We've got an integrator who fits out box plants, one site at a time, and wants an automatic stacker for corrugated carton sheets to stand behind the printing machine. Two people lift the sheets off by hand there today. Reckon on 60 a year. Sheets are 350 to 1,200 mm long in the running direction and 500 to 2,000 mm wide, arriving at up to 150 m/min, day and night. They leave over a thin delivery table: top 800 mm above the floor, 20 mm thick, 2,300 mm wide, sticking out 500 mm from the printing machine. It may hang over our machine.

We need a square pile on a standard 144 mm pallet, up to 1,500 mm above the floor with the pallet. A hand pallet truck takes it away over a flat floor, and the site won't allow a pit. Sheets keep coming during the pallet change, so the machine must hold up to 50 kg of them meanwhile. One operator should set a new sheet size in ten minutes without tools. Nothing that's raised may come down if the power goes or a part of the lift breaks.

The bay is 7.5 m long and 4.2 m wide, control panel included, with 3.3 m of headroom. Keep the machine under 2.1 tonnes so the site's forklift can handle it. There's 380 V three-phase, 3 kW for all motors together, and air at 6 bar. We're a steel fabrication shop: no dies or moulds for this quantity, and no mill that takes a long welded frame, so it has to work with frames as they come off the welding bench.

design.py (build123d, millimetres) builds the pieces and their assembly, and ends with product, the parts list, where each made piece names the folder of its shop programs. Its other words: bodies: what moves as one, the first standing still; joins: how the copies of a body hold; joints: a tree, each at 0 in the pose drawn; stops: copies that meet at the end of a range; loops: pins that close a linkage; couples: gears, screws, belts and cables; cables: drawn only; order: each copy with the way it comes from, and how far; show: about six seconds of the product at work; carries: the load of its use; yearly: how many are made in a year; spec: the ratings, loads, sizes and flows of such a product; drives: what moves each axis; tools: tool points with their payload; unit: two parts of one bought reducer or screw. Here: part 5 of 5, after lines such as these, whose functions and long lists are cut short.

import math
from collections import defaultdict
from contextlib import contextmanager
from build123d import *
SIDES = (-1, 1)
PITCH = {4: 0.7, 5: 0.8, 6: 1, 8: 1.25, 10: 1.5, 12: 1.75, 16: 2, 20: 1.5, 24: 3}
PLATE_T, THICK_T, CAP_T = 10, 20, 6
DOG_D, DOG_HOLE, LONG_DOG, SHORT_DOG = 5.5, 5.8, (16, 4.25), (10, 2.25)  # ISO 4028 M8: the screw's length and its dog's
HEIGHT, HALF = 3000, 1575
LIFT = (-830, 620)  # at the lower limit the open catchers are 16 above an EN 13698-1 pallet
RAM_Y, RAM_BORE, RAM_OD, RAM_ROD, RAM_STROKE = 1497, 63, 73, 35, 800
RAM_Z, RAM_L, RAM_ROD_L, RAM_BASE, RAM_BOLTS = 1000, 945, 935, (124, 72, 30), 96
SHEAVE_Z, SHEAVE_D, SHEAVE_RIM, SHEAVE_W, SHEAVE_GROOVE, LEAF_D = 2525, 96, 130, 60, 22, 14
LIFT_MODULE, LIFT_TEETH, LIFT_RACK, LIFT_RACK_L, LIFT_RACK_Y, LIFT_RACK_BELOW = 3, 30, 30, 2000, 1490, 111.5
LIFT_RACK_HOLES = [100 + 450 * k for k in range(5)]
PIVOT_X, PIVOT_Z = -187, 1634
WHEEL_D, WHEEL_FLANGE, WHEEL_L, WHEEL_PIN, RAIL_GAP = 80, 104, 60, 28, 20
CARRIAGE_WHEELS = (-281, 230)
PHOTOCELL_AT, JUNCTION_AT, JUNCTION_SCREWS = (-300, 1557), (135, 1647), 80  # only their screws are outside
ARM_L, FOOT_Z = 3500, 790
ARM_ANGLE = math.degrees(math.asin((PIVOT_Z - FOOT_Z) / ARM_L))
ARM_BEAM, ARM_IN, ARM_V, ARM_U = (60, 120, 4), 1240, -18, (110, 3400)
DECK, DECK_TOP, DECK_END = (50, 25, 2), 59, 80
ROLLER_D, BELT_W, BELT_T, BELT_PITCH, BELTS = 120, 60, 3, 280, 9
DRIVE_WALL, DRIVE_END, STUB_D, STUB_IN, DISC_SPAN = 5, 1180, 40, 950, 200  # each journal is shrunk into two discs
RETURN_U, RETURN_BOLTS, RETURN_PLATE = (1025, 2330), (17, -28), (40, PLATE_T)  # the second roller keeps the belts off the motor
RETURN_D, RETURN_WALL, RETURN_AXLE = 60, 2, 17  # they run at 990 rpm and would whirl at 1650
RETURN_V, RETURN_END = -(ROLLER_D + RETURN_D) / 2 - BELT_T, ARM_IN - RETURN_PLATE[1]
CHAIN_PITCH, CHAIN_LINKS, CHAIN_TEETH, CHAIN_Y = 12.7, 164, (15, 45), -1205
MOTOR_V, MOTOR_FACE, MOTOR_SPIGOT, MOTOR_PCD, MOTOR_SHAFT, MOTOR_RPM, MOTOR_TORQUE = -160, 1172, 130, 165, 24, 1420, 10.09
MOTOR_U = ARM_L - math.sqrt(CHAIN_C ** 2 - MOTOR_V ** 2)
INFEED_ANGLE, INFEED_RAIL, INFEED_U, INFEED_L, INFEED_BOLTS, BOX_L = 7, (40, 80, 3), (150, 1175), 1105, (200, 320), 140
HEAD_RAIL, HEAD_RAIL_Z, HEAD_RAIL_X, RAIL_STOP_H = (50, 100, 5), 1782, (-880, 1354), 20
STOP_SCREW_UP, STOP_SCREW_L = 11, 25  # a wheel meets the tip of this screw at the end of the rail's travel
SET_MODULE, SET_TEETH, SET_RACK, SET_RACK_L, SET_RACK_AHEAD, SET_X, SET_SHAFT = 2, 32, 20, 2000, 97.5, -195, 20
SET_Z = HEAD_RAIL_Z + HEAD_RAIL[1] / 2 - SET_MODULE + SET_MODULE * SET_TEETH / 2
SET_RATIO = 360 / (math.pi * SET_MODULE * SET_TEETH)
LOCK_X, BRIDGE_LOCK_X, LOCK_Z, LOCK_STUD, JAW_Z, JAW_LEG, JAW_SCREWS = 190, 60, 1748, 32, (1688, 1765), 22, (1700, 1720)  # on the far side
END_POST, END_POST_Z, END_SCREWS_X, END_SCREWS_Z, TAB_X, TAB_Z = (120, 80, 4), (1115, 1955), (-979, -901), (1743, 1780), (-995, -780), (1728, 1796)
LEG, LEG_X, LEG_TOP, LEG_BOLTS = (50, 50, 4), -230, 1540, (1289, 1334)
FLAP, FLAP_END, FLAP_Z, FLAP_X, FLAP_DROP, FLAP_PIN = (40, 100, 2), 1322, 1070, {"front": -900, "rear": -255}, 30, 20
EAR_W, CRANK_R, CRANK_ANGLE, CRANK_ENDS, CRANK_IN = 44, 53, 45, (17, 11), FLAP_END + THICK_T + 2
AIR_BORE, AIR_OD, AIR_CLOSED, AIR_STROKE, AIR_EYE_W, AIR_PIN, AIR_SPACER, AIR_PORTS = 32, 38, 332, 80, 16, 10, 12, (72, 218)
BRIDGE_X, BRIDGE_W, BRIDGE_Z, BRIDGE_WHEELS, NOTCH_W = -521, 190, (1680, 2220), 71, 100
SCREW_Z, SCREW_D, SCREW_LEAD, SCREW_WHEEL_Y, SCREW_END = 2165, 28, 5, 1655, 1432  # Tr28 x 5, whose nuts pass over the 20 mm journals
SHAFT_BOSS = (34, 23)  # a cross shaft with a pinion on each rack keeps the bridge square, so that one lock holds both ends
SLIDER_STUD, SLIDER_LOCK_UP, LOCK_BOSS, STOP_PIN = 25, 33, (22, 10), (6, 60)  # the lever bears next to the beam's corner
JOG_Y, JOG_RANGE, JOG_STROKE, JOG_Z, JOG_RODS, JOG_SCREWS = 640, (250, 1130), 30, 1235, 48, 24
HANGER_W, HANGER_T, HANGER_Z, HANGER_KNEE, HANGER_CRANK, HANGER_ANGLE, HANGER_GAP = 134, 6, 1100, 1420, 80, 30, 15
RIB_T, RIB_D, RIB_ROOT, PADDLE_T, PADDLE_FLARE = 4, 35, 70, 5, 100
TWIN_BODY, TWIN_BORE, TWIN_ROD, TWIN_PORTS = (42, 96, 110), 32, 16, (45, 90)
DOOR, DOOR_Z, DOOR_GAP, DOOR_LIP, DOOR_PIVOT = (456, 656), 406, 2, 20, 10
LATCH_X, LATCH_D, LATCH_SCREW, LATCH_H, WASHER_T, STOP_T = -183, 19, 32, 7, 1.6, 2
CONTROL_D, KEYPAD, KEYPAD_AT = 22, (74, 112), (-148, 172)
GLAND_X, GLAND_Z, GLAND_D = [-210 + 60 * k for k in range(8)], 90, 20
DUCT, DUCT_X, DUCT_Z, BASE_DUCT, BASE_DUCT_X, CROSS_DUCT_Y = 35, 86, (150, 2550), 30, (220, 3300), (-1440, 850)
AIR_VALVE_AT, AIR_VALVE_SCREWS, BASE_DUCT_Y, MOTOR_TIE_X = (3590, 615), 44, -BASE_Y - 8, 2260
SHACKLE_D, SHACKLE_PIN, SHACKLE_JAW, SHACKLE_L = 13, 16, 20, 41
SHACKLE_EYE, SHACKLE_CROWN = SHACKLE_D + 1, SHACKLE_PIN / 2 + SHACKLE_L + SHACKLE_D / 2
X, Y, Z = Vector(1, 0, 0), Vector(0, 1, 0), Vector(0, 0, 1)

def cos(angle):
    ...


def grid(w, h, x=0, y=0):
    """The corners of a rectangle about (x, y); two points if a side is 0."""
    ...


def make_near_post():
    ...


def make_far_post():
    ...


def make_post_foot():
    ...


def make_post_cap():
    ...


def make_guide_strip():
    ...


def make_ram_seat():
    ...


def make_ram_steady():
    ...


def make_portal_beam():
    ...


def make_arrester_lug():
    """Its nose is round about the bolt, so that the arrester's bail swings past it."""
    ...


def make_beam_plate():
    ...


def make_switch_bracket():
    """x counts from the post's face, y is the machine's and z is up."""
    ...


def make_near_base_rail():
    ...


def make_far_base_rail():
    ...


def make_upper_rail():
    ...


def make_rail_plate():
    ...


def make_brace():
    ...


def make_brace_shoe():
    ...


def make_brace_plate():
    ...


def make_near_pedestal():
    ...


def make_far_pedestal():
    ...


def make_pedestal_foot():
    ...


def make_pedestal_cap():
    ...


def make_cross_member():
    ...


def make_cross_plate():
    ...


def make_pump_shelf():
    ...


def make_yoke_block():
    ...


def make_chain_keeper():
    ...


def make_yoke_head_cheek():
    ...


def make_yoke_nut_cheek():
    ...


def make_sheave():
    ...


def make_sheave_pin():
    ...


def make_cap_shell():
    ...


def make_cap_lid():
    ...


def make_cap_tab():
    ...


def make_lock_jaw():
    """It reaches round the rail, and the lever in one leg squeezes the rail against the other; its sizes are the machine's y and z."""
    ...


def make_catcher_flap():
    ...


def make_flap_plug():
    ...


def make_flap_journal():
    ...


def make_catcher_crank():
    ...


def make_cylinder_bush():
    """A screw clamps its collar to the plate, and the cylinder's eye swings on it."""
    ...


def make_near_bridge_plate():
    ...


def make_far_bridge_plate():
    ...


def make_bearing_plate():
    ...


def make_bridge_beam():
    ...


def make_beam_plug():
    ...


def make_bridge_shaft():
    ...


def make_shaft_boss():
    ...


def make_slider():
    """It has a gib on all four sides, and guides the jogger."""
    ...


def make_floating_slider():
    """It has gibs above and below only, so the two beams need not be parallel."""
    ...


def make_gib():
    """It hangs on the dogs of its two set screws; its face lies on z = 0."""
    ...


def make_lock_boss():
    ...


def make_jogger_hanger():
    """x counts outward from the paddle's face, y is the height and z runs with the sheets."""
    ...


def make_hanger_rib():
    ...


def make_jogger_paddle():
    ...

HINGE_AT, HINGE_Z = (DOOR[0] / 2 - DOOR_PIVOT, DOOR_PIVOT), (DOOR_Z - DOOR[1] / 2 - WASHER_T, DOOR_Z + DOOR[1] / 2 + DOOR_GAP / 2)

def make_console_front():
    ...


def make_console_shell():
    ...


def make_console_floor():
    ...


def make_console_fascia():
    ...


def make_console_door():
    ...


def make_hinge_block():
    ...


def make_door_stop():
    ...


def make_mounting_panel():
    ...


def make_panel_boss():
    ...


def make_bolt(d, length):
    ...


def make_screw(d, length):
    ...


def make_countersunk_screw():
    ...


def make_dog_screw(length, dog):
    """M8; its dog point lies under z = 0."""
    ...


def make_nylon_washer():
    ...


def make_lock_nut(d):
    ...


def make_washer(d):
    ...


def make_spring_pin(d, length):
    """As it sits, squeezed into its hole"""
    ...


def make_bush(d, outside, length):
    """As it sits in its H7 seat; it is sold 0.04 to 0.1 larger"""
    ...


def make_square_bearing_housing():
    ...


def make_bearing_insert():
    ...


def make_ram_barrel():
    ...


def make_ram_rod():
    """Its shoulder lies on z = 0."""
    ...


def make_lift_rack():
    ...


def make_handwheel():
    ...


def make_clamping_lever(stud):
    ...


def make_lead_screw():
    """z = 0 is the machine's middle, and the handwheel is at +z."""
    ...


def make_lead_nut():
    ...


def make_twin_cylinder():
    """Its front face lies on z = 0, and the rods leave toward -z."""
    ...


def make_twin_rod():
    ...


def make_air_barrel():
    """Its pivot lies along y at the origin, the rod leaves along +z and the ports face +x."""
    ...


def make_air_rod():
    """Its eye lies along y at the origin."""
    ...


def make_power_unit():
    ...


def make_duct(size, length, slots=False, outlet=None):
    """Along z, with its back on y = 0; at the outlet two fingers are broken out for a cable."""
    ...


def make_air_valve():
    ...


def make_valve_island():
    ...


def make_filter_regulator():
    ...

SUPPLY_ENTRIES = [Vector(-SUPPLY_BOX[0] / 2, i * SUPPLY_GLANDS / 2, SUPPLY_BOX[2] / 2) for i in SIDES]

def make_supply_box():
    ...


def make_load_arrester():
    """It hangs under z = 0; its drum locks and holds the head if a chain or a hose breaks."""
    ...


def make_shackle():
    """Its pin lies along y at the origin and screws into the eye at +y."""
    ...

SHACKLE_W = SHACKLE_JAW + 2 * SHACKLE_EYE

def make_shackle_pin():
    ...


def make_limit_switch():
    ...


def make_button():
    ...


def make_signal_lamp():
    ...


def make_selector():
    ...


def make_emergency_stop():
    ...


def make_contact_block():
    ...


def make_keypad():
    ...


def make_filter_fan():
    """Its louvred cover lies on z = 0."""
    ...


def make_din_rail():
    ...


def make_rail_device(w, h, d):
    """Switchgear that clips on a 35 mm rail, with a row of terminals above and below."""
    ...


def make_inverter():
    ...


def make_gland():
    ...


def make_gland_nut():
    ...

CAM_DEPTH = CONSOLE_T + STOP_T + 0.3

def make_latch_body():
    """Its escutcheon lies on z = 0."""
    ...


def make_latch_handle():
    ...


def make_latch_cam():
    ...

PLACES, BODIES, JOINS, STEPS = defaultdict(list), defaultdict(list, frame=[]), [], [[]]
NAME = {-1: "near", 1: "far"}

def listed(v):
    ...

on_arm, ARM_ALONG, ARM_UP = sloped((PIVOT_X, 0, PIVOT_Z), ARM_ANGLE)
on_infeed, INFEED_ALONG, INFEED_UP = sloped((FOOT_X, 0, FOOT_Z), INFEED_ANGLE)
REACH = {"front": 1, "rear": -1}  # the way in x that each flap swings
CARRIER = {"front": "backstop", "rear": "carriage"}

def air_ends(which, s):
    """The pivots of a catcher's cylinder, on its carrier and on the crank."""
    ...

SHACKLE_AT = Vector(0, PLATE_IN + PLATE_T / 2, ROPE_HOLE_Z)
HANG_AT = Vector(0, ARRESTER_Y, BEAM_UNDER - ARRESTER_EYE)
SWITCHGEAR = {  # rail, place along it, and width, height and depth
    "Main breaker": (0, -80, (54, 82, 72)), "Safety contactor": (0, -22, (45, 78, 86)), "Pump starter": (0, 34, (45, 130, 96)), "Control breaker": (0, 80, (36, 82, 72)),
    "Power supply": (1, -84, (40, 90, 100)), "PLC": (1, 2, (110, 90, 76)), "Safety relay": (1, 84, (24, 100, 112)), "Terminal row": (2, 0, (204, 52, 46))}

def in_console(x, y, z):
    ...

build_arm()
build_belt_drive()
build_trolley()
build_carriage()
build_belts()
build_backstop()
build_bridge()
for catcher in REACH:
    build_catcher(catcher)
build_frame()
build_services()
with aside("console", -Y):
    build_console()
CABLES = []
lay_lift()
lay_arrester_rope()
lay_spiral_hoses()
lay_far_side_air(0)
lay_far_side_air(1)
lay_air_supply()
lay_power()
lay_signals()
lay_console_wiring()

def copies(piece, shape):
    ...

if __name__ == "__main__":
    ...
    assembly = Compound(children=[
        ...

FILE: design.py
        *copies("Lock jaw", make_lock_jaw()),  # Lock jaw
        *copies("Rail lock", make_clamping_lever(LOCK_STUD)),  # Rail lock
        *copies("Bridge beam", make_bridge_beam()),  # Bridge beam
        *copies("Beam plug", make_beam_plug()),  # Beam plug
        *copies("Spring pin 6x60", make_spring_pin(*STOP_PIN)),  # Spring pin 6x60
        *copies("Jogger hanger", make_jogger_hanger()),  # Jogger hanger
        *copies("Slider", make_slider()),  # Slider
        *copies("Floating slider", make_floating_slider()),  # Floating slider
        *copies("Gib", make_gib()),  # Gib
        *copies("Gib screw", make_dog_screw(*SHORT_DOG)),  # Gib screw
        *copies("Lock boss", make_lock_boss()),  # Lock boss
        *copies("Hanger rib", make_hanger_rib()),  # Hanger rib
        *copies("Twin cylinder", make_twin_cylinder()),  # Twin cylinder
        *copies("Twin cylinder rod", make_twin_rod()),  # Twin cylinder rod
        *copies("Screw M6x16", make_screw(6, 16)),  # Screw M6x16
        *copies("Jogger paddle", make_jogger_paddle()),  # Jogger paddle
        *copies("Countersunk screw M5x12", make_countersunk_screw()),  # Countersunk screw M5x12
        *copies("Lead nut", make_lead_nut()),  # Lead nut
        *copies("Lead screw", make_lead_screw()),  # Lead screw
        *copies("Bridge shaft", make_bridge_shaft()),  # Bridge shaft
        *copies("Shaft boss", make_shaft_boss()),  # Shaft boss
        *copies("Bridge bush", make_bush(SET_SHAFT + 0.06, SHAFT_BOSS[1], THICK_T)),  # Bridge bush
        *copies("Slider lock", make_clamping_lever(SLIDER_STUD)),  # Slider lock
        *copies("Near bridge plate", make_near_bridge_plate()),  # Near bridge plate
        *copies("Bearing plate", make_bearing_plate()),  # Bearing plate
        *copies("Square bearing housing", make_square_bearing_housing()),  # Square bearing housing
        *copies("Square bearing insert", make_bearing_insert()),  # Square bearing insert
        *copies("Far bridge plate", make_far_bridge_plate()),  # Far bridge plate
        *copies("Handwheel", make_handwheel()),  # Handwheel
        *copies("Catcher flap", make_catcher_flap()),  # Catcher flap
        *copies("Flap plug", make_flap_plug()),  # Flap plug
        *copies("Flap journal", make_flap_journal()),  # Flap journal
        *copies("Catcher crank", make_catcher_crank()),  # Catcher crank
        *copies("Air cylinder", make_air_barrel()),  # Air cylinder
        *copies("Air cylinder rod", make_air_rod()),  # Air cylinder rod
        *copies("Cylinder bush", make_cylinder_bush()),  # Cylinder bush
        *copies("Washer M6", make_washer(6)),  # Washer M6
        *copies("Screw M6x50", make_screw(6, 50)),  # Screw M6x50
        *copies("Lock nut M6", make_lock_nut(6)),  # Lock nut M6
        *copies("Post foot", make_post_foot()),  # Post foot
        *copies("Near post", make_near_post()),  # Near post
        *copies("Ram seat", make_ram_seat()),  # Ram seat
        *copies("Ram steady", make_ram_steady()),  # Ram steady
        *copies("Post cap", make_post_cap()),  # Post cap
        *copies("Guide strip", make_guide_strip()),  # Guide strip
        *copies("Pedestal foot", make_pedestal_foot()),  # Pedestal foot
        *copies("Near pedestal", make_near_pedestal()),  # Near pedestal
        *copies("Pedestal cap", make_pedestal_cap()),  # Pedestal cap
        *copies("Near base rail", make_near_base_rail()),  # Near base rail
        *copies("Rail plate", make_rail_plate()),  # Rail plate
        *copies("Upper rail", make_upper_rail()),  # Upper rail
        *copies("Brace", make_brace()),  # Brace
        *copies("Brace shoe", make_brace_shoe()),  # Brace shoe
        *copies("Brace plate", make_brace_plate()),  # Brace plate
        *copies("Bolt M12x30", make_bolt(12, 30)),  # Bolt M12x30
        *copies("Lift rack", make_lift_rack()),  # Lift rack
        *copies("Bolt M8x20", make_bolt(8, 20)),  # Bolt M8x20
        *copies("Ram barrel", make_ram_barrel()),  # Ram barrel
        *copies("Ram rod", make_ram_rod()),  # Ram rod
        *copies("Yoke block", make_yoke_block()),  # Yoke block
        *copies("Yoke nut cheek", make_yoke_nut_cheek()),  # Yoke nut cheek
        *copies("Yoke head cheek", make_yoke_head_cheek()),  # Yoke head cheek
        *copies("Sheave", make_sheave()),  # Sheave
        *copies("Sheave bush", make_bush(25, 28, SHEAVE_W)),  # Sheave bush
        *copies("Sheave pin", make_sheave_pin()),  # Sheave pin
        *copies("Chain keeper", make_chain_keeper()),  # Chain keeper
        *copies("Bolt M12x35", make_bolt(12, 35)),  # Bolt M12x35
        *copies("Far post", make_far_post()),  # Far post
        *copies("Far pedestal", make_far_pedestal()),  # Far pedestal

        *copies("Far base rail", make_far_base_rail()),  # Far base rail
        *copies("Portal beam", make_portal_beam()),  # Portal beam
        *copies("Beam plate", make_beam_plate()),  # Beam plate
        *copies("Arrester lug", make_arrester_lug()),  # Arrester lug
        *copies("Cross member", make_cross_member()),  # Cross member
        *copies("Cross plate", make_cross_plate()),  # Cross plate
        *copies("Pump shelf", make_pump_shelf()),  # Pump shelf
        *copies("Power unit", make_power_unit()),  # Power unit
        *copies("Bolt M10x16", make_bolt(10, 16)),  # Bolt M10x16
        *copies("Cap shell", make_cap_shell()),  # Cap shell
        *copies("Cap lid", make_cap_lid()),  # Cap lid
        *copies("Cap tab", make_cap_tab()),  # Cap tab
        *copies("Screw M6x10", make_screw(6, 10)),  # Screw M6x10
        *copies("Post duct", make_duct(DUCT, DUCT_Z[1] - DUCT_Z[0])),  # Post duct
        *copies("Base duct", make_duct(BASE_DUCT, BASE_DUCT_X[1] - BASE_DUCT_X[0], True, MOTOR_TIE_X - BASE_DUCT_X[0])),  # Base duct
        *copies("Cross duct", make_duct(BASE_DUCT, CROSS_DUCT_Y[1] - CROSS_DUCT_Y[0], True)),  # Cross duct
        *copies("Air valve", make_air_valve()),  # Air valve
        *copies("Valve island", make_valve_island()),  # Valve island
        *copies("Screw M5x16", make_screw(5, 16)),  # Screw M5x16
        *copies("Filter regulator", make_filter_regulator()),  # Filter regulator
        *copies("Screw M5x12", make_screw(5, 12)),  # Screw M5x12
        *copies("Supply box", make_supply_box()),  # Supply box
        *copies("Cable gland", make_gland()),  # Cable gland
        *copies("Limit switch", make_limit_switch()),  # Limit switch
        *copies("Switch bracket", make_switch_bracket()),  # Switch bracket
        *copies("Load arrester", make_load_arrester()),  # Load arrester
        *copies("Shackle", make_shackle()),  # Shackle
        *copies("Shackle pin", make_shackle_pin()),  # Shackle pin
        *copies("Console front", make_console_front()),  # Console front
        *copies("Hinge block", make_hinge_block()),  # Hinge block
        *copies("Door stop", make_door_stop()),  # Door stop
        *copies("Console shell", make_console_shell()),  # Console shell
        *copies("Panel boss", make_panel_boss()),  # Panel boss
        *copies("Console floor", make_console_floor()),  # Console floor
        *copies("Console fascia", make_console_fascia()),  # Console fascia
        *copies("Green button", make_button()),  # Green button
        *copies("Green button block", make_contact_block()),  # Green button block
        *copies("Red button", make_button()),  # Red button
        *copies("Red button block", make_contact_block()),  # Red button block
        *copies("Signal lamp", make_signal_lamp()),  # Signal lamp
        *copies("Signal lamp block", make_contact_block()),  # Signal lamp block
        *copies("Emergency stop", make_emergency_stop()),  # Emergency stop
        *copies("Emergency stop block", make_contact_block()),  # Emergency stop block
        *copies("Selector", make_selector()),  # Selector
        *copies("Selector block", make_contact_block()),  # Selector block
        *copies("Keypad", make_keypad()),  # Keypad
        *copies("Filter fan", make_filter_fan()),  # Filter fan
        *copies("Gland nut", make_gland_nut()),  # Gland nut
        *copies("Mounting panel", make_mounting_panel()),  # Mounting panel
        *copies("Inverter", make_inverter()),  # Inverter
        *copies("Screw M4x10", make_screw(4, 10)),  # Screw M4x10
        *copies("DIN rail", make_din_rail()),  # DIN rail
        *copies("Main breaker", make_rail_device(*SWITCHGEAR["Main breaker"][2])),  # Main breaker
        *copies("Safety contactor", make_rail_device(*SWITCHGEAR["Safety contactor"][2])),  # Safety contactor
        *copies("Pump starter", make_rail_device(*SWITCHGEAR["Pump starter"][2])),  # Pump starter
        *copies("Control breaker", make_rail_device(*SWITCHGEAR["Control breaker"][2])),  # Control breaker
        *copies("Power supply", make_rail_device(*SWITCHGEAR["Power supply"][2])),  # Power supply
        *copies("PLC", make_rail_device(*SWITCHGEAR["PLC"][2])),  # PLC
        *copies("Safety relay", make_rail_device(*SWITCHGEAR["Safety relay"][2])),  # Safety relay
        *copies("Terminal row", make_rail_device(*SWITCHGEAR["Terminal row"][2])),  # Terminal row
        *copies("Hinge screw", make_dog_screw(*LONG_DOG)),  # Hinge screw
        *copies("Console door", make_console_door()),  # Console door
        *copies("Latch body", make_latch_body()),  # Latch body
        *copies("Latch handle", make_latch_handle()),  # Latch handle
        *copies("Latch cam", make_latch_cam()),  # Latch cam
        *copies("Screw M5x10", make_screw(5, 10)),  # Screw M5x10
        *copies("Hinge washer", make_nylon_washer()),  # Hinge washer
    ])

MADE = [  # material, finish and the pieces made of it
    ("mild steel S235", "#c3c6c8 paint", [
        "Near post", "Far post", "Post foot", "Post cap", "Ram seat", "Ram steady", "Portal beam", "Beam plate", "Arrester lug",
        "Near base rail", "Far base rail", "Upper rail", "Rail plate", "Brace", "Brace shoe", "Brace plate", "Near pedestal", "Far pedestal", "Pedestal foot",
        "Pedestal cap", "Cross member", "Cross plate", "Pump shelf", "Take up sleeve", "Beam sleeve", "Return sleeve", "Infeed sleeve",
        "Hold down sleeve", "End post sleeve", "Leg sleeve", "Cap shell", "Cap lid", "Cap tab", "Near carriage plate", "Far carriage plate",
        "Chain lug", "Arm beam", "Arm cross tube", "Arm deck tube", "Arm head plate", "Arm foot plate", "Jack lug", "Return bracket", "Cradle plate",
        "Motor plate", "Cradle web", "Chain guard", "Chain cover", "Chain tray", "Tray end", "Trolley plate", "Infeed rail", "Take up box",
        "Infeed cap", "Infeed cross tube", "Infeed deck tube", "Hold down arm", "Near head rail", "Far head rail", "Rail stop", "Rail tab",
        "End post", "End post cap", "End top tube", "End bottom tube", "Backstop slat", "Wall slat", "Wall leg", "Wall top tube", "Wall bottom tube",
        "Catcher ear", "Cylinder lug", "Catcher flap", "Flap plug", "Flap journal", "Catcher crank", "Near bridge plate", "Far bridge plate",
        "Bearing plate", "Bridge beam", "Beam plug", "Follower spacer", "Shaft boss", "Guard back", "Tray back"]),
    ("structural steel S355", "#c3c6c8 paint", [
        "Guide strip", "Rail strip"]),
    ("mild steel S235", "black paint", [
        "Yoke block", "Yoke head cheek", "Yoke nut cheek"]),
    ("steel C45", "blackened steel", [
        "Sheave", "Sheave pin", "Lift pinion", "Set pinion", "Wheel pin", "Trolley wheel"]),
    ("steel C45", "bright steel", [
        "Set shaft", "Bridge shaft", "Hold down shaft", "Tie rod", "Drive journal"]),
    ("hardened shaft steel", "bright steel", [
        "Sync shaft", "Tail axle"]),
    ("mild steel S235", "#a9aeb3 paint", [
        "Idler tube", "Idler hub", "Head hub", "Drive tube", "Drive disc"]),
    ("steel C45", "zinc steel", [
        "Head trunnion", "Foot trunnion", "Cylinder bush"]),
    ("mild steel S235", "zinc steel", [
        "Outer sleeve", "Tail sleeve", "Locating ring", "Lock jaw", "Lock boss", "Jogger hanger", "Hanger rib", "Slider", "Floating slider",
        "Chain keeper", "Deflector clamp", "Photocell bracket", "Switch bracket"]),
    ("spring steel", "blackened steel", [
        "Deflector"]),
    ("phosphor bronze", "bronze", [
        "Gib"]),
    ("PA6", "#e6d5b4 plastic", [
        "Side pad", "Flanged wheel", "Belt pulley"]),
    ("rubber", "black rubber", [
        "Backstop facing"]),
    ("aluminium 5052-H32", "aluminium", [
        "Jogger paddle"]),
    ("steel DC01", "#cfd1d4 paint", [
        "Console front", "Console shell", "Console floor", "Console door", "Console fascia", "Door stop"]),
    ("mild steel S235", "#cfd1d4 paint", [
        "Hinge block", "Panel boss"]),
    ("galvanised steel DX51D", "zinc steel", [
        "Mounting panel"]),
]


def bought(name, material, finish, grams=None, *threads):
    """A bought piece; each thread is (male, size, from, to)."""
    entry = {"bought": name, "material": material, "finish": finish, **({"grams": grams} if grams else {})}
    return {**entry, "threads": [{"male": male, "d": d, "pitch": PITCH.get(d, 1), "from": list(a), "to": list(b)} for male, d, a, b in threads]} if threads else entry


def tapped(d, depth, spots):
    return [(False, d, (x, y, 0), (x, y, depth)) for x, y in spots]


def standard(piece):
    """Screws, nuts, washers and pins by their names."""
    kind, _, size = piece.rpartition(" ")
    if kind == "Spring pin":
        return bought(f"slotted spring pin ISO 8752 {size}", "spring steel", "blackened steel")
    norm = {"Bolt": "ISO4017", "Screw": "ISO4762", "Set screw": "ISO4026", "Countersunk screw": "ISO10642", "Nut": "ISO4032", "Lock nut": "ISO7040", "Washer": "ISO7089"}[kind]
    return {"bought": "ISO4035 M20x1.5" if piece == "Nut M20" else f"{norm} {size}", "finish": "blackened steel"}


BEARING = "self-aligning ball bearing 2207-2RS, 35 x 72 x 23"
HEAD_BEARING = "deep groove ball bearing 6009-2RS, 45 x 75 x 16"
RETURN = f"precision conveyor roller {RETURN_D} x {RETURN_WALL}, {2 * RETURN_END} between frames, with bearings and a {RETURN_AXLE} mm axle tapped M8"
MOTOR = "IEC induction motor 90L B5, 1.5 kW, 1420 rpm, 400 V"
RAM = "single-acting hydraulic cylinder 63/35 x 800 with hose-burst valve, 160 bar"
SCREW_SET = "lead screw Tr28 x 5, right and left hand, with machined ends and two flanged nuts"
TWIN, ROUND = "twin-rod air cylinder 32 x 30 with flow restrictors", "round air cylinder 32 x 80 with rod eye, spring-closed rod lock 600 N, shuttle valve and flow restrictors"
OVAL, SQUARE = "oval flanged bearing unit UCFL204", "square flanged bearing unit UCF204"
LATCH = "quarter-turn cabinet latch with escutcheon"
CONTROL_KINDS = {
    "Green button": ("industrial push button 22 mm, momentary, green, 1 NO", "#1f9d55 plastic"), "Red button": ("industrial push button 22 mm, momentary, red, 1 NC", "#a31f2b plastic"),
    "Signal lamp": ("signal lamp 22 mm, LED, 24 V, screw terminals", "#ff8a3c plastic"), "Selector": ("selector switch 22 mm, two positions, 1 NO", "black plastic"),
    "Emergency stop": ("emergency stop 22 mm, 40 mm mushroom, twist release, 2 NC", "#e0301e plastic")}
NECK = (True, CONTROL_D, (0, 0, 0), (0, 0, -22))
INSERT = (False, 6, (14.8, 0, 29.3), (10, 0, 29.3))
BOUGHT = {
    "Bearing outer ring": bought(BEARING, "bearing steel 100Cr6", "bright steel", 280),
    "Bearing inner ring": bought(BEARING, "bearing steel 100Cr6", "bright steel", 130),
    "Head bearing outer ring": bought(HEAD_BEARING, "bearing steel 100Cr6", "bright steel", 160),
    "Head bearing inner ring": bought(HEAD_BEARING, "bearing steel 100Cr6", "bright steel", 85),
    "Wheel bush": bought("wrapped plain bush 28 x 32 x 50, PTFE-lined", "bronze", "bronze"),
    "Bridge bush": bought("wrapped plain bush 20 x 23 x 20", "bronze", "bronze"),
    "Arm bush": bought("wrapped plain bush 60 x 65 x 20", "bronze", "bronze"),
    "Catcher bush": bought("wrapped plain bush 20 x 23 x 20", "bronze", "bronze"),
    "Sheave bush": bought("wrapped plain bush 25 x 28 x 60", "bronze", "bronze"),
    "Track roller": bought("eccentric stud track roller CFH20, 52 x 24", "bearing steel 100Cr6", "blackened steel", 460, (True, 20, (0, 0, -19.5), (0, 0, -40.5))),
    "Oval bearing housing": bought(OVAL, "cast iron", "#26332e paint", 380),
    "Oval bearing insert": bought(OVAL, "bearing steel 100Cr6", "bright steel", 90, INSERT),
    "Square bearing housing": bought(SQUARE, "cast iron", "#2f5548 paint", 540),
    "Square bearing insert": bought(SQUARE, "bearing steel 100Cr6", "bright steel", 90, INSERT),
    "Return roller": bought(RETURN, "steel", "zinc steel", 7300),
    "Return axle": bought(RETURN, "steel", "bright steel", 4400, *[(False, 8, (0, 0, s * RETURN_END), (0, 0, s * (RETURN_END - 18))) for s in SIDES]),
    "Main belt": bought("ribbed rubber conveyor belt 60 x 3 x 7377 with hinged lacing", "rubber", "black rubber"),
    "Infeed belt": bought("ribbed rubber conveyor belt 60 x 3 x 2587 with hinged lacing", "rubber", "black rubber"),
    "Belt motor": bought(MOTOR, "aluminium", "#5d6a75 paint", 11500),
    "Belt motor rotor": bought(MOTOR, "steel C45", "steel", 3500),
    "Small sprocket": bought("sprocket 08B-1, 15 teeth, bore 24, keyway 8", "steel C45", "steel", None, (False, 6, (0, 22.5, 16), (0, MOTOR_SHAFT / 2, 16))),
    "Large sprocket": bought("sprocket 08B-1, 45 teeth, bore 40, keyway 12", "steel C45", "steel", None, (False, 6, (0, 35, 16), (0, STUB_D / 2, 16))),
    "Drive chain": bought(f"roller chain 08B-1, {CHAIN_LINKS} pitches with a connecting link", "steel", "blackened steel", 1450),
    "Key": bought("parallel key DIN 6885 A 12 x 8 x 32", "steel C45", "steel"),
    "Ram barrel": bought(RAM, "steel", "#30353b paint", 11500, *tapped(12, 24, grid(RAM_BOLTS, 0))),
    "Ram rod": bought(RAM, "steel, hard chromed", "chrome", 7900, (True, 24, (0, 0, 0), (0, 0, 28))),
    "Chain anchor": bought("leaf chain anchor bolt M12 for LH0844", "steel", "blackened steel", None, (True, 12, (0, 0, 0), (0, 0, -40))),
    "Power unit": bought("hydraulic power unit 1.5 kW 400 V, 9.4 L/min, 70 bar, 30 L tank, 24 V solenoid valve and pressure switch", "steel", "#2b2e33 paint", 72000),
    "Lift rack": bought("steel rack, module 3, 30 x 30 x 2000", "steel C45", "blackened steel", None, *[(False, 8, (x, 0, 0), (x, 18, 0)) for x in LIFT_RACK_HOLES]),
    "Set rack": bought("steel rack, module 2, 20 x 20 x 2000", "steel C45", "blackened steel"),
    "Handwheel": bought("three-spoke handwheel 180, bore 20", "cast iron", "chrome"),
    "Rail lock": bought(f"adjustable clamping lever M10 x {LOCK_STUD}, lever 78", "zinc", "black paint", 130, (True, 10, (0, 0, 0), (0, 0, -LOCK_STUD))),
    "Slider lock": bought(f"adjustable clamping lever M10 x {SLIDER_STUD}, lever 78", "zinc", "black paint", 120, (True, 10, (0, 0, 0), (0, 0, -SLIDER_STUD))),
    "Lead screw": bought(SCREW_SET, "steel C45", "bright steel"),
    "Lead nut": bought(SCREW_SET, "bronze", "bronze"),
    "Twin cylinder": bought(TWIN, "aluminium", "aluminium", 950, *tapped(6, 14, grid(JOG_SCREWS, 0))),
    "Twin cylinder rod": bought(TWIN, "steel", "chrome", 190, (False, 5, (0, 0, PADDLE_T - HANGER_GAP - HANGER_T), (0, 0, PADDLE_T - HANGER_GAP - HANGER_T + 12))),
    "Air cylinder": bought(ROUND, "aluminium", "aluminium", 730),
    "Air cylinder rod": bought(ROUND, "steel", "chrome", 325),
    "Air valve": bought("hand lever air valve 3/2, G1/4", "aluminium", "#8b8a7a paint", 260),
    "Valve island": bought("valve island, three 5/3 double solenoid valves G1/8, 24 V 3 W, exhaust centre, one with a pressure regulator", "aluminium", "aluminium", 1100),
    "Filter regulator": bought("air filter regulator G1/4 with gauge, 10 bar", "aluminium", "#30353b paint", 420),
    "Post duct": bought("self-adhesive wiring duct 35 x 35", "PVC", "#6f9fd8 plastic"),
    "Base duct": bought("self-adhesive slotted wiring duct 30 x 30 x 3080", "PVC", "#6f9fd8 plastic"),
    "Cross duct": bought("self-adhesive slotted wiring duct 30 x 30 x 2290", "PVC", "#6f9fd8 plastic"),
    "Supply box": bought("mains junction box with five 4 mm2 terminals, 400 V 16 A", "PC", "black plastic", 180,
                         *[(False, GLAND_D, tuple(entry), tuple(entry + X * 12)) for entry in SUPPLY_ENTRIES]),
    "Junction box": bought("sensor junction box 24 V", "PC", "grey plastic", 160, *tapped(6, 17, grid(JUNCTION_SCREWS, 0))),
    "Photocell": bought("diffuse photoelectric sensor 24 V, 2 m", "PC", "black plastic", 60, *tapped(6, 17, [(0, 0)])),
    "Load arrester": bought("retractable load arrester 1000 kg, 3 m of 7 mm wire rope with a thimble eye", "aluminium", "#c9b926 paint", 6500),
    "Shackle": bought("bow of a 2 t dee shackle, 13 mm", "steel", "zinc steel", None, (False, SHACKLE_PIN, (0, SHACKLE_JAW / 2, 0), (0, SHACKLE_W / 2, 0))),
    "Shackle pin": bought("screw pin M16 of a 2 t dee shackle", "steel", "zinc steel", None, (True, SHACKLE_PIN, (0, 0, SHACKLE_EYE - SHACKLE_W - 2), (0, 0, -SHACKLE_W))),
    "Limit switch": bought("inductive limit switch 24 V, flush type, 8 mm range, 1 NC", "PC", "#c9b926 plastic", 110),
    **{kind: bought(name, "PC", finish, 25, NECK) for kind, (name, finish) in CONTROL_KINDS.items()},
    **{f"{kind} block": bought(name, "PC", "#30353b plastic", 35, (False, CONTROL_D, (0, 0, 0), (0, 0, -21))) for kind, (name, _) in CONTROL_KINDS.items()},
    "Keypad": bought("remote inverter keypad with display and speed knob", "ABS", "black plastic", 110),
    "Inverter": bought("frequency inverter 1.5 kW 400 V 4 A", "ABS", "#30353b plastic", 1500),
    "DIN rail": bought("top-hat rail EN 60715 35 x 7.5 x 250", "steel", "zinc steel"),
    "Main breaker": bought("isolating circuit breaker 3P 16 A, rail clip", "PC", "white plastic", 340),
    "Safety contactor": bought("contactor 3P 12 A, 24 V coil, rail clip", "PC", "grey plastic", 350),
    "Pump starter": bought("contactor with overload relay 3.6 A, 24 V coil, rail clip", "PC", "grey plastic", 480),
    "Control breaker": bought("circuit breaker 2P 4 A, rail clip", "PC", "white plastic", 220),
    "Power supply": bought("power supply 400 V to 24 V 5 A, short-circuit proof, rail clip", "PC", "#4a6fa5 plastic", 650),
    "PLC": bought("compact PLC 24 V, 16 inputs, 14 transistor outputs 2 A with clamp diodes, rail clip", "PC", "#30353b plastic", 400),
    "Safety relay": bought("two-channel safety relay 24 V, rail clip", "PC", "#e3c21c plastic", 190),
    "Terminal row": bought("row of feed-through and earth terminals 2.5 mm2, rail clip", "PA6", "grey plastic", 300),
    "Cable gland": bought("cable gland M20 x 1.5", "PA6", "black plastic", None, (True, GLAND_D, (0, 0, 0), (0, 0, -10))),
    "Gland nut": bought("gland lock nut M20 x 1.5", "PA6", "black plastic", None, (False, GLAND_D, (0, 0, 0), (0, 0, 6))),
    **{piece: bought(f"self-locking set screw with dog point and nylon patch, ISO 4028 M8 x {length}", "steel", "zinc steel", None, (True, 8, (0, 0, length - dog), (0, 0, 0)))
       for piece, (length, dog) in (("Hinge screw", LONG_DOG), ("Pulley screw", LONG_DOG), ("Gib screw", SHORT_DOG))},
    "Hinge washer": {"bought": "NYLON M6", "finish": "white plastic"},
    "Filter fan": bought("cabinet filter fan 24 V 3 W, 50 m3/h, for a 92 x 92 cut-out", "ABS", "#cfd1d4 plastic", 260),
    **{piece: bought(f"ribbed tube end plug {w} x {h} x {wall}", "polyethylene", "grey plastic")
       for piece, (w, h, wall) in (("Beam end plug", ARM_BEAM), ("Deck plug", DECK), ("Rail plug", INFEED_RAIL), ("Leg plug", LEG))},
    "Latch body": bought(LATCH, "zinc", "black paint", None, *tapped(4, LATCH_H - 1, [(0, LATCH_SCREW)])),
    "Latch handle": bought(LATCH, "zinc", "black paint", None, (False, 5, (0, 0, -CAM_DEPTH), (0, 0, 9 - CAM_DEPTH))),
    "Latch cam": bought("latch cam, 57 mm", "steel", "zinc steel"),
}
PIECES = {name: {"folder": name.lower().replace(" ", "_"), "material": material, "finish": finish} for material, finish, names in MADE for name in names}
PIECES.update({name: BOUGHT.get(name) or standard(name) for name in PLACES if name not in PIECES})


def joint(name, kind, on, moves, spot, axis, span=None, **more):
    return {"name": name, "type": kind, "on": on, "moves": moves, "at": listed(spot), "axis": listed(axis), **({"range": [round(v, 2) for v in span]} if span else {}), **more}


def arm_slope(lift):
    return math.degrees(math.asin((PIVOT_Z + lift - FOOT_Z) / ARM_L))


BRIDGE_RANGE = (HEAD_RAIL_X[0] + WHEEL_FLANGE / 2 + BRIDGE_WHEELS - BRIDGE_X, CARRIAGE_WHEELS[0] - WHEEL_FLANGE - BRIDGE_WHEELS - BRIDGE_X)
STOP_REACH = STOP_SCREW_L - CAP_T + math.sqrt((WHEEL_D / 2) ** 2 - (WHEEL_D / 2 - STOP_SCREW_UP - 4) ** 2)
BACKSTOP_RANGE = (CARRIAGE_WHEELS[1] + STOP_REACH - HEAD_RAIL_X[1], BRIDGE_RANGE[1] - BRIDGE_RANGE[0])
WIDTH_RANGE = [(y - JOG_Y) * 360 / SCREW_LEAD for y in JOG_RANGE]
JOINTS = [
    joint("lift", "slide", "frame", "carriage", on_arm(0, 0), Z, LIFT),
    joint("arm", "hinge", "carriage", "arm", on_arm(0, 0), Y, [arm_slope(z) - ARM_ANGLE for z in LIFT]),
    joint("trolley", "slide", "frame", "trolley", on_arm(ARM_L, 0), X, [ARM_L * (cos(angle) - cos(ARM_ANGLE)) for angle in map(arm_slope, LIFT[::-1])]),
    joint("sync shaft", "hinge", "carriage", "sync shaft", on_arm(0, 0), Y),
    joint("shackle", "hinge", "carriage", "shackle", SHACKLE_AT, Y, slack=True),
    joint("arrester", "hinge", "frame", "arrester", HANG_AT, X, slack=True),
    *[joint(f"{NAME[s]} ram", "slide", "frame", f"{NAME[s]} ram", (0, s * RAM_Y, RAM_Z + RAM_L), Z, [z / 2 for z in LIFT]) for s in SIDES],
    joint("belts", "hinge", "trolley", "drive roller", on_arm(ARM_L, 0), -Y),
    joint("motor rotor", "hinge", "arm", "motor rotor", on_arm(MOTOR_U, -MOTOR_FACE, MOTOR_V), -Y),
    joint("head roller", "hinge", "carriage", "head roller", on_arm(0, 0), -Y),
    *[joint(f"return roller {k}", "hinge", "arm", f"return roller {k}", on_arm(u, 0, RETURN_V), Y) for k, u in enumerate(RETURN_U, 1)],
    joint("tail roller", "hinge", "trolley", "tail roller", on_infeed(INFEED_L, 0), -Y),
    joint("backstop", "slide", "carriage", "backstop", (SET_X, 0, HEAD_RAIL_Z), X, BACKSTOP_RANGE, after={"bridge": round(BRIDGE_RANGE[0], 2)}, holds_by=["Rail lock-1", "Far head rail-1"]),
    joint("backstop wheel", "hinge", "carriage", "backstop wheel", (SET_X, 0, SET_Z), -Y),
    joint("bridge", "slide", "backstop", "bridge", (BRIDGE_X, 0, HEAD_RAIL_Z), X, BRIDGE_RANGE, holds_by=["Rail lock-2", "Far head rail-1"]),
    joint("bridge shaft", "hinge", "bridge", "bridge shaft", (BRIDGE_X, 0, SET_Z), Y),
    joint("width", "hinge", "bridge", "width wheel", (BRIDGE_X, 0, SCREW_Z), -Y, WIDTH_RANGE),
    *[joint(f"{NAME[s]} jogger", "slide", "bridge", f"{NAME[s]} jogger", (BRIDGE_X, s * JOG_Y, SCREW_Z), s * Y, [y - JOG_Y for y in JOG_RANGE],
            holds_by=[f"Slider lock-{k}", "Bridge beam-1"]) for k, s in enumerate(SIDES, 1)],
    *[joint(f"{NAME[s]} paddle", "slide", f"{NAME[s]} jogger", f"{NAME[s]} paddle", (BRIDGE_X, s * JOG_Y, JOG_Z), -s * Y, (0, JOG_STROKE)) for s in SIDES],
    *[joint(f"{which} catcher", "hinge", CARRIER[which], f"{which} catcher", (FLAP_X[which], 0, FLAP_Z), -way * Y, (0, 2 * CRANK_ANGLE)) for which, way in REACH.items()],
    joint("latch", "hinge", "door", "latch", in_console(LATCH_X, 0, DOOR_Z), Y, (0, 90), holds_by=["Latch handle-1", "Latch body-1"]),
    joint("door", "hinge", "frame", "door", in_console(*HINGE_AT, DOOR_Z), Z, (0, 100)),
]
LOOPS = [{"between": ["arm", "trolley"], "at": listed(on_arm(ARM_L, 0)), "axis": listed(Y)}]
for catcher in REACH:
    for s in SIDES:
        name, (top, tip) = f"{catcher} {NAME[s]}", air_ends(catcher, s)
        JOINTS += [joint(f"{name} cylinder", "hinge", CARRIER[catcher], f"{name} cylinder", top, Y),
                   joint(f"{name} rod", "slide", f"{name} cylinder", f"{name} rod", (top + tip) / 2, (tip - top).normalized(),
                         (AIR_CLOSED - (tip - top).length, AIR_CLOSED + AIR_STROKE - (tip - top).length))]
        LOOPS.append({"between": [f"{name} rod", f"{catcher} catcher"], "at": listed(tip), "axis": listed(Y)})

RELIEF, AIR_PRESSURE, JOG_PRESSURE, PUMP_FLOW = 7, 0.6, 0.25, 9.4e6 / 60  # MPa, and mm3/s
JOG_FORCE = 2 * math.pi / 4 * TWIN_BORE ** 2 * JOG_PRESSURE
RAM_AREA, AIR_AREA = math.pi / 4 * RAM_BORE ** 2, math.pi / 4 * (AIR_BORE ** 2 - 12 ** 2)
CHAIN_RATIO = CHAIN_TEETH[1] / CHAIN_TEETH[0]
CATCHER_TORQUE = 2 * AIR_AREA * AIR_PRESSURE * CRANK_R * cos(CRANK_ANGLE) / 1000
TAP = [{"move": {"near paddle": stroke, "far paddle": stroke, "lift": lift, "belts": turn}, "seconds": 0.4, "steady": True}
       for stroke, lift, turn in ((JOG_STROKE, -700, 1080), (0, -500, 1440), (JOG_STROKE, -300, 1800), (0, -100, 2160), (JOG_STROKE, 100, 2520), (0, 300, 2880))]

product = {
    "name": "Automatic carton sheet stacker",
    "yearly": 60,
    "pieces": PIECES,
    "bodies": dict(BODIES),
    "joins": JOINS,
    "joints": JOINTS,
    "loops": LOOPS,
    "stops": [
        {"joint": "backstop", "at": round(BACKSTOP_RANGE[0], 2), "between": ["Screw M8x25-5", "Trolley wheel-5"]},
        {"joint": "bridge", "at": round(BRIDGE_RANGE[0], 2), "between": ["Flanged wheel-3", "End post-1"]},
        {"joint": "bridge", "at": round(BRIDGE_RANGE[1], 2), "between": ["Flanged wheel-4", "Flanged wheel-1"]},
    ],
    "couples": [
        *[{"follows": f"{NAME[s]} ram", "drive": "lift", "ratio": 0.5, "cable": True} for s in SIDES],
        {"follows": "sync shaft", "drive": "lift", "ratio": 360 / (math.pi * LIFT_MODULE * LIFT_TEETH), "between": ["Lift pinion-1", "Lift rack-1"]},
        {"follows": "backstop wheel", "drive": "backstop", "ratio": SET_RATIO, "between": ["Set pinion-1", "Set rack-1"]},  # the wheel drives the rails, not they the wheel
        {"follows": "bridge shaft", "drive": "bridge", "ratio": SET_RATIO, "between": ["Set pinion-3", "Set rack-1"]},
        {"follows": "motor rotor", "drive": "belts", "between": ["Small sprocket-1", "Large sprocket-1"], "belt": "Drive chain-1"},
        *[{"follows": "head roller", "drive": "belts", "between": [f"Belt pulley-{2 * BELTS - k}", "Drive tube-1"], "belt": f"Main belt-{k}"} for k in range(1, BELTS + 1)],
        *[{"follows": "tail roller", "drive": "belts", "between": [f"Belt pulley-{BELTS - k}", "Drive tube-1"], "belt": f"Infeed belt-{k}"} for k in range(1, BELTS)],
        *[{"follows": f"return roller {k}", "drive": "belts", "between": [f"Return roller-{k}", "Drive tube-1"], "belt": "Main belt-1", "crossed": True}
          for k in range(1, len(RETURN_U) + 1)],  # they run on the belts' outer face
        *[{"follows": f"{NAME[s]} jogger", "drive": "width", "ratio": SCREW_LEAD / 360, "between": [f"Lead nut-{k}", "Lead screw-1"], "unit": True} for k, s in enumerate(SIDES, 1)],
    ],
    "drives": [
        {"joint": "lift", "by": ["Ram barrel-1", "Ram rod-1"], "rated": round(RAM_AREA * 4), "peak": round(RAM_AREA * RELIEF),
         "speed": round(PUMP_FLOW / RAM_AREA), "brake": True},
        {"joint": "belts", "by": ["Belt motor-1", "Belt motor rotor-1"], "rated": round(0.96 * MOTOR_TORQUE * CHAIN_RATIO),
         "peak": round(1.44 * MOTOR_TORQUE * CHAIN_RATIO), "speed": round(6 * MOTOR_RPM / CHAIN_RATIO)},
        *[{"joint": f"{NAME[s]} paddle", "by": [f"Twin cylinder-{k}", f"Twin cylinder rod-{2 * k - 1}"], "rated": round(0.7 * JOG_FORCE), "peak": round(JOG_FORCE), "speed": 200} for k, s in enumerate(SIDES, 1)],
        *[{"joint": f"{which} catcher", "by": [f"Air cylinder-{k}", f"Air cylinder rod-{k}"],
           "rated": round(0.7 * CATCHER_TORQUE), "peak": round(CATCHER_TORQUE), "speed": 180, "brake": True} for which, k in zip(REACH, (1, 3))],
    ],
    "tools": [{"on": "Wall bottom tube-1", "at": [(FLAP_X["front"] + FLAP_X["rear"]) / 2, 0, END_POST_Z[0]], "payload_kg": 50}],
    "carries": [{"on": ["Catcher flap-1", "Catcher flap-2"], "newtons": 490}],  # the sheets that gather while a pile is taken away
    "cables": CABLES,  # the leaf chains, the arrester's rope and all hoses stand among them
    "order": STEPS[0],  # arm and head are built on trestles, and the frame is closed round them
    "show": [
        {"move": {"lift": LIFT[0], "backstop": -300, "bridge": 60, "width": 7200}, "seconds": 1.6},
        *TAP,
        {"move": {"front catcher": 90, "rear catcher": 90, "lift": LIFT[1], "belts": 3600}, "seconds": 1},
        {"move": {"front catcher": 0, "rear catcher": 0, "lift": 0, "backstop": 0, "bridge": 0, "width": 0}, "seconds": 1.4},
    ],
    "spec": {"size": [None, None, HEIGHT], "grams": 1800000, "volts": 380, "watts": 3000},
}
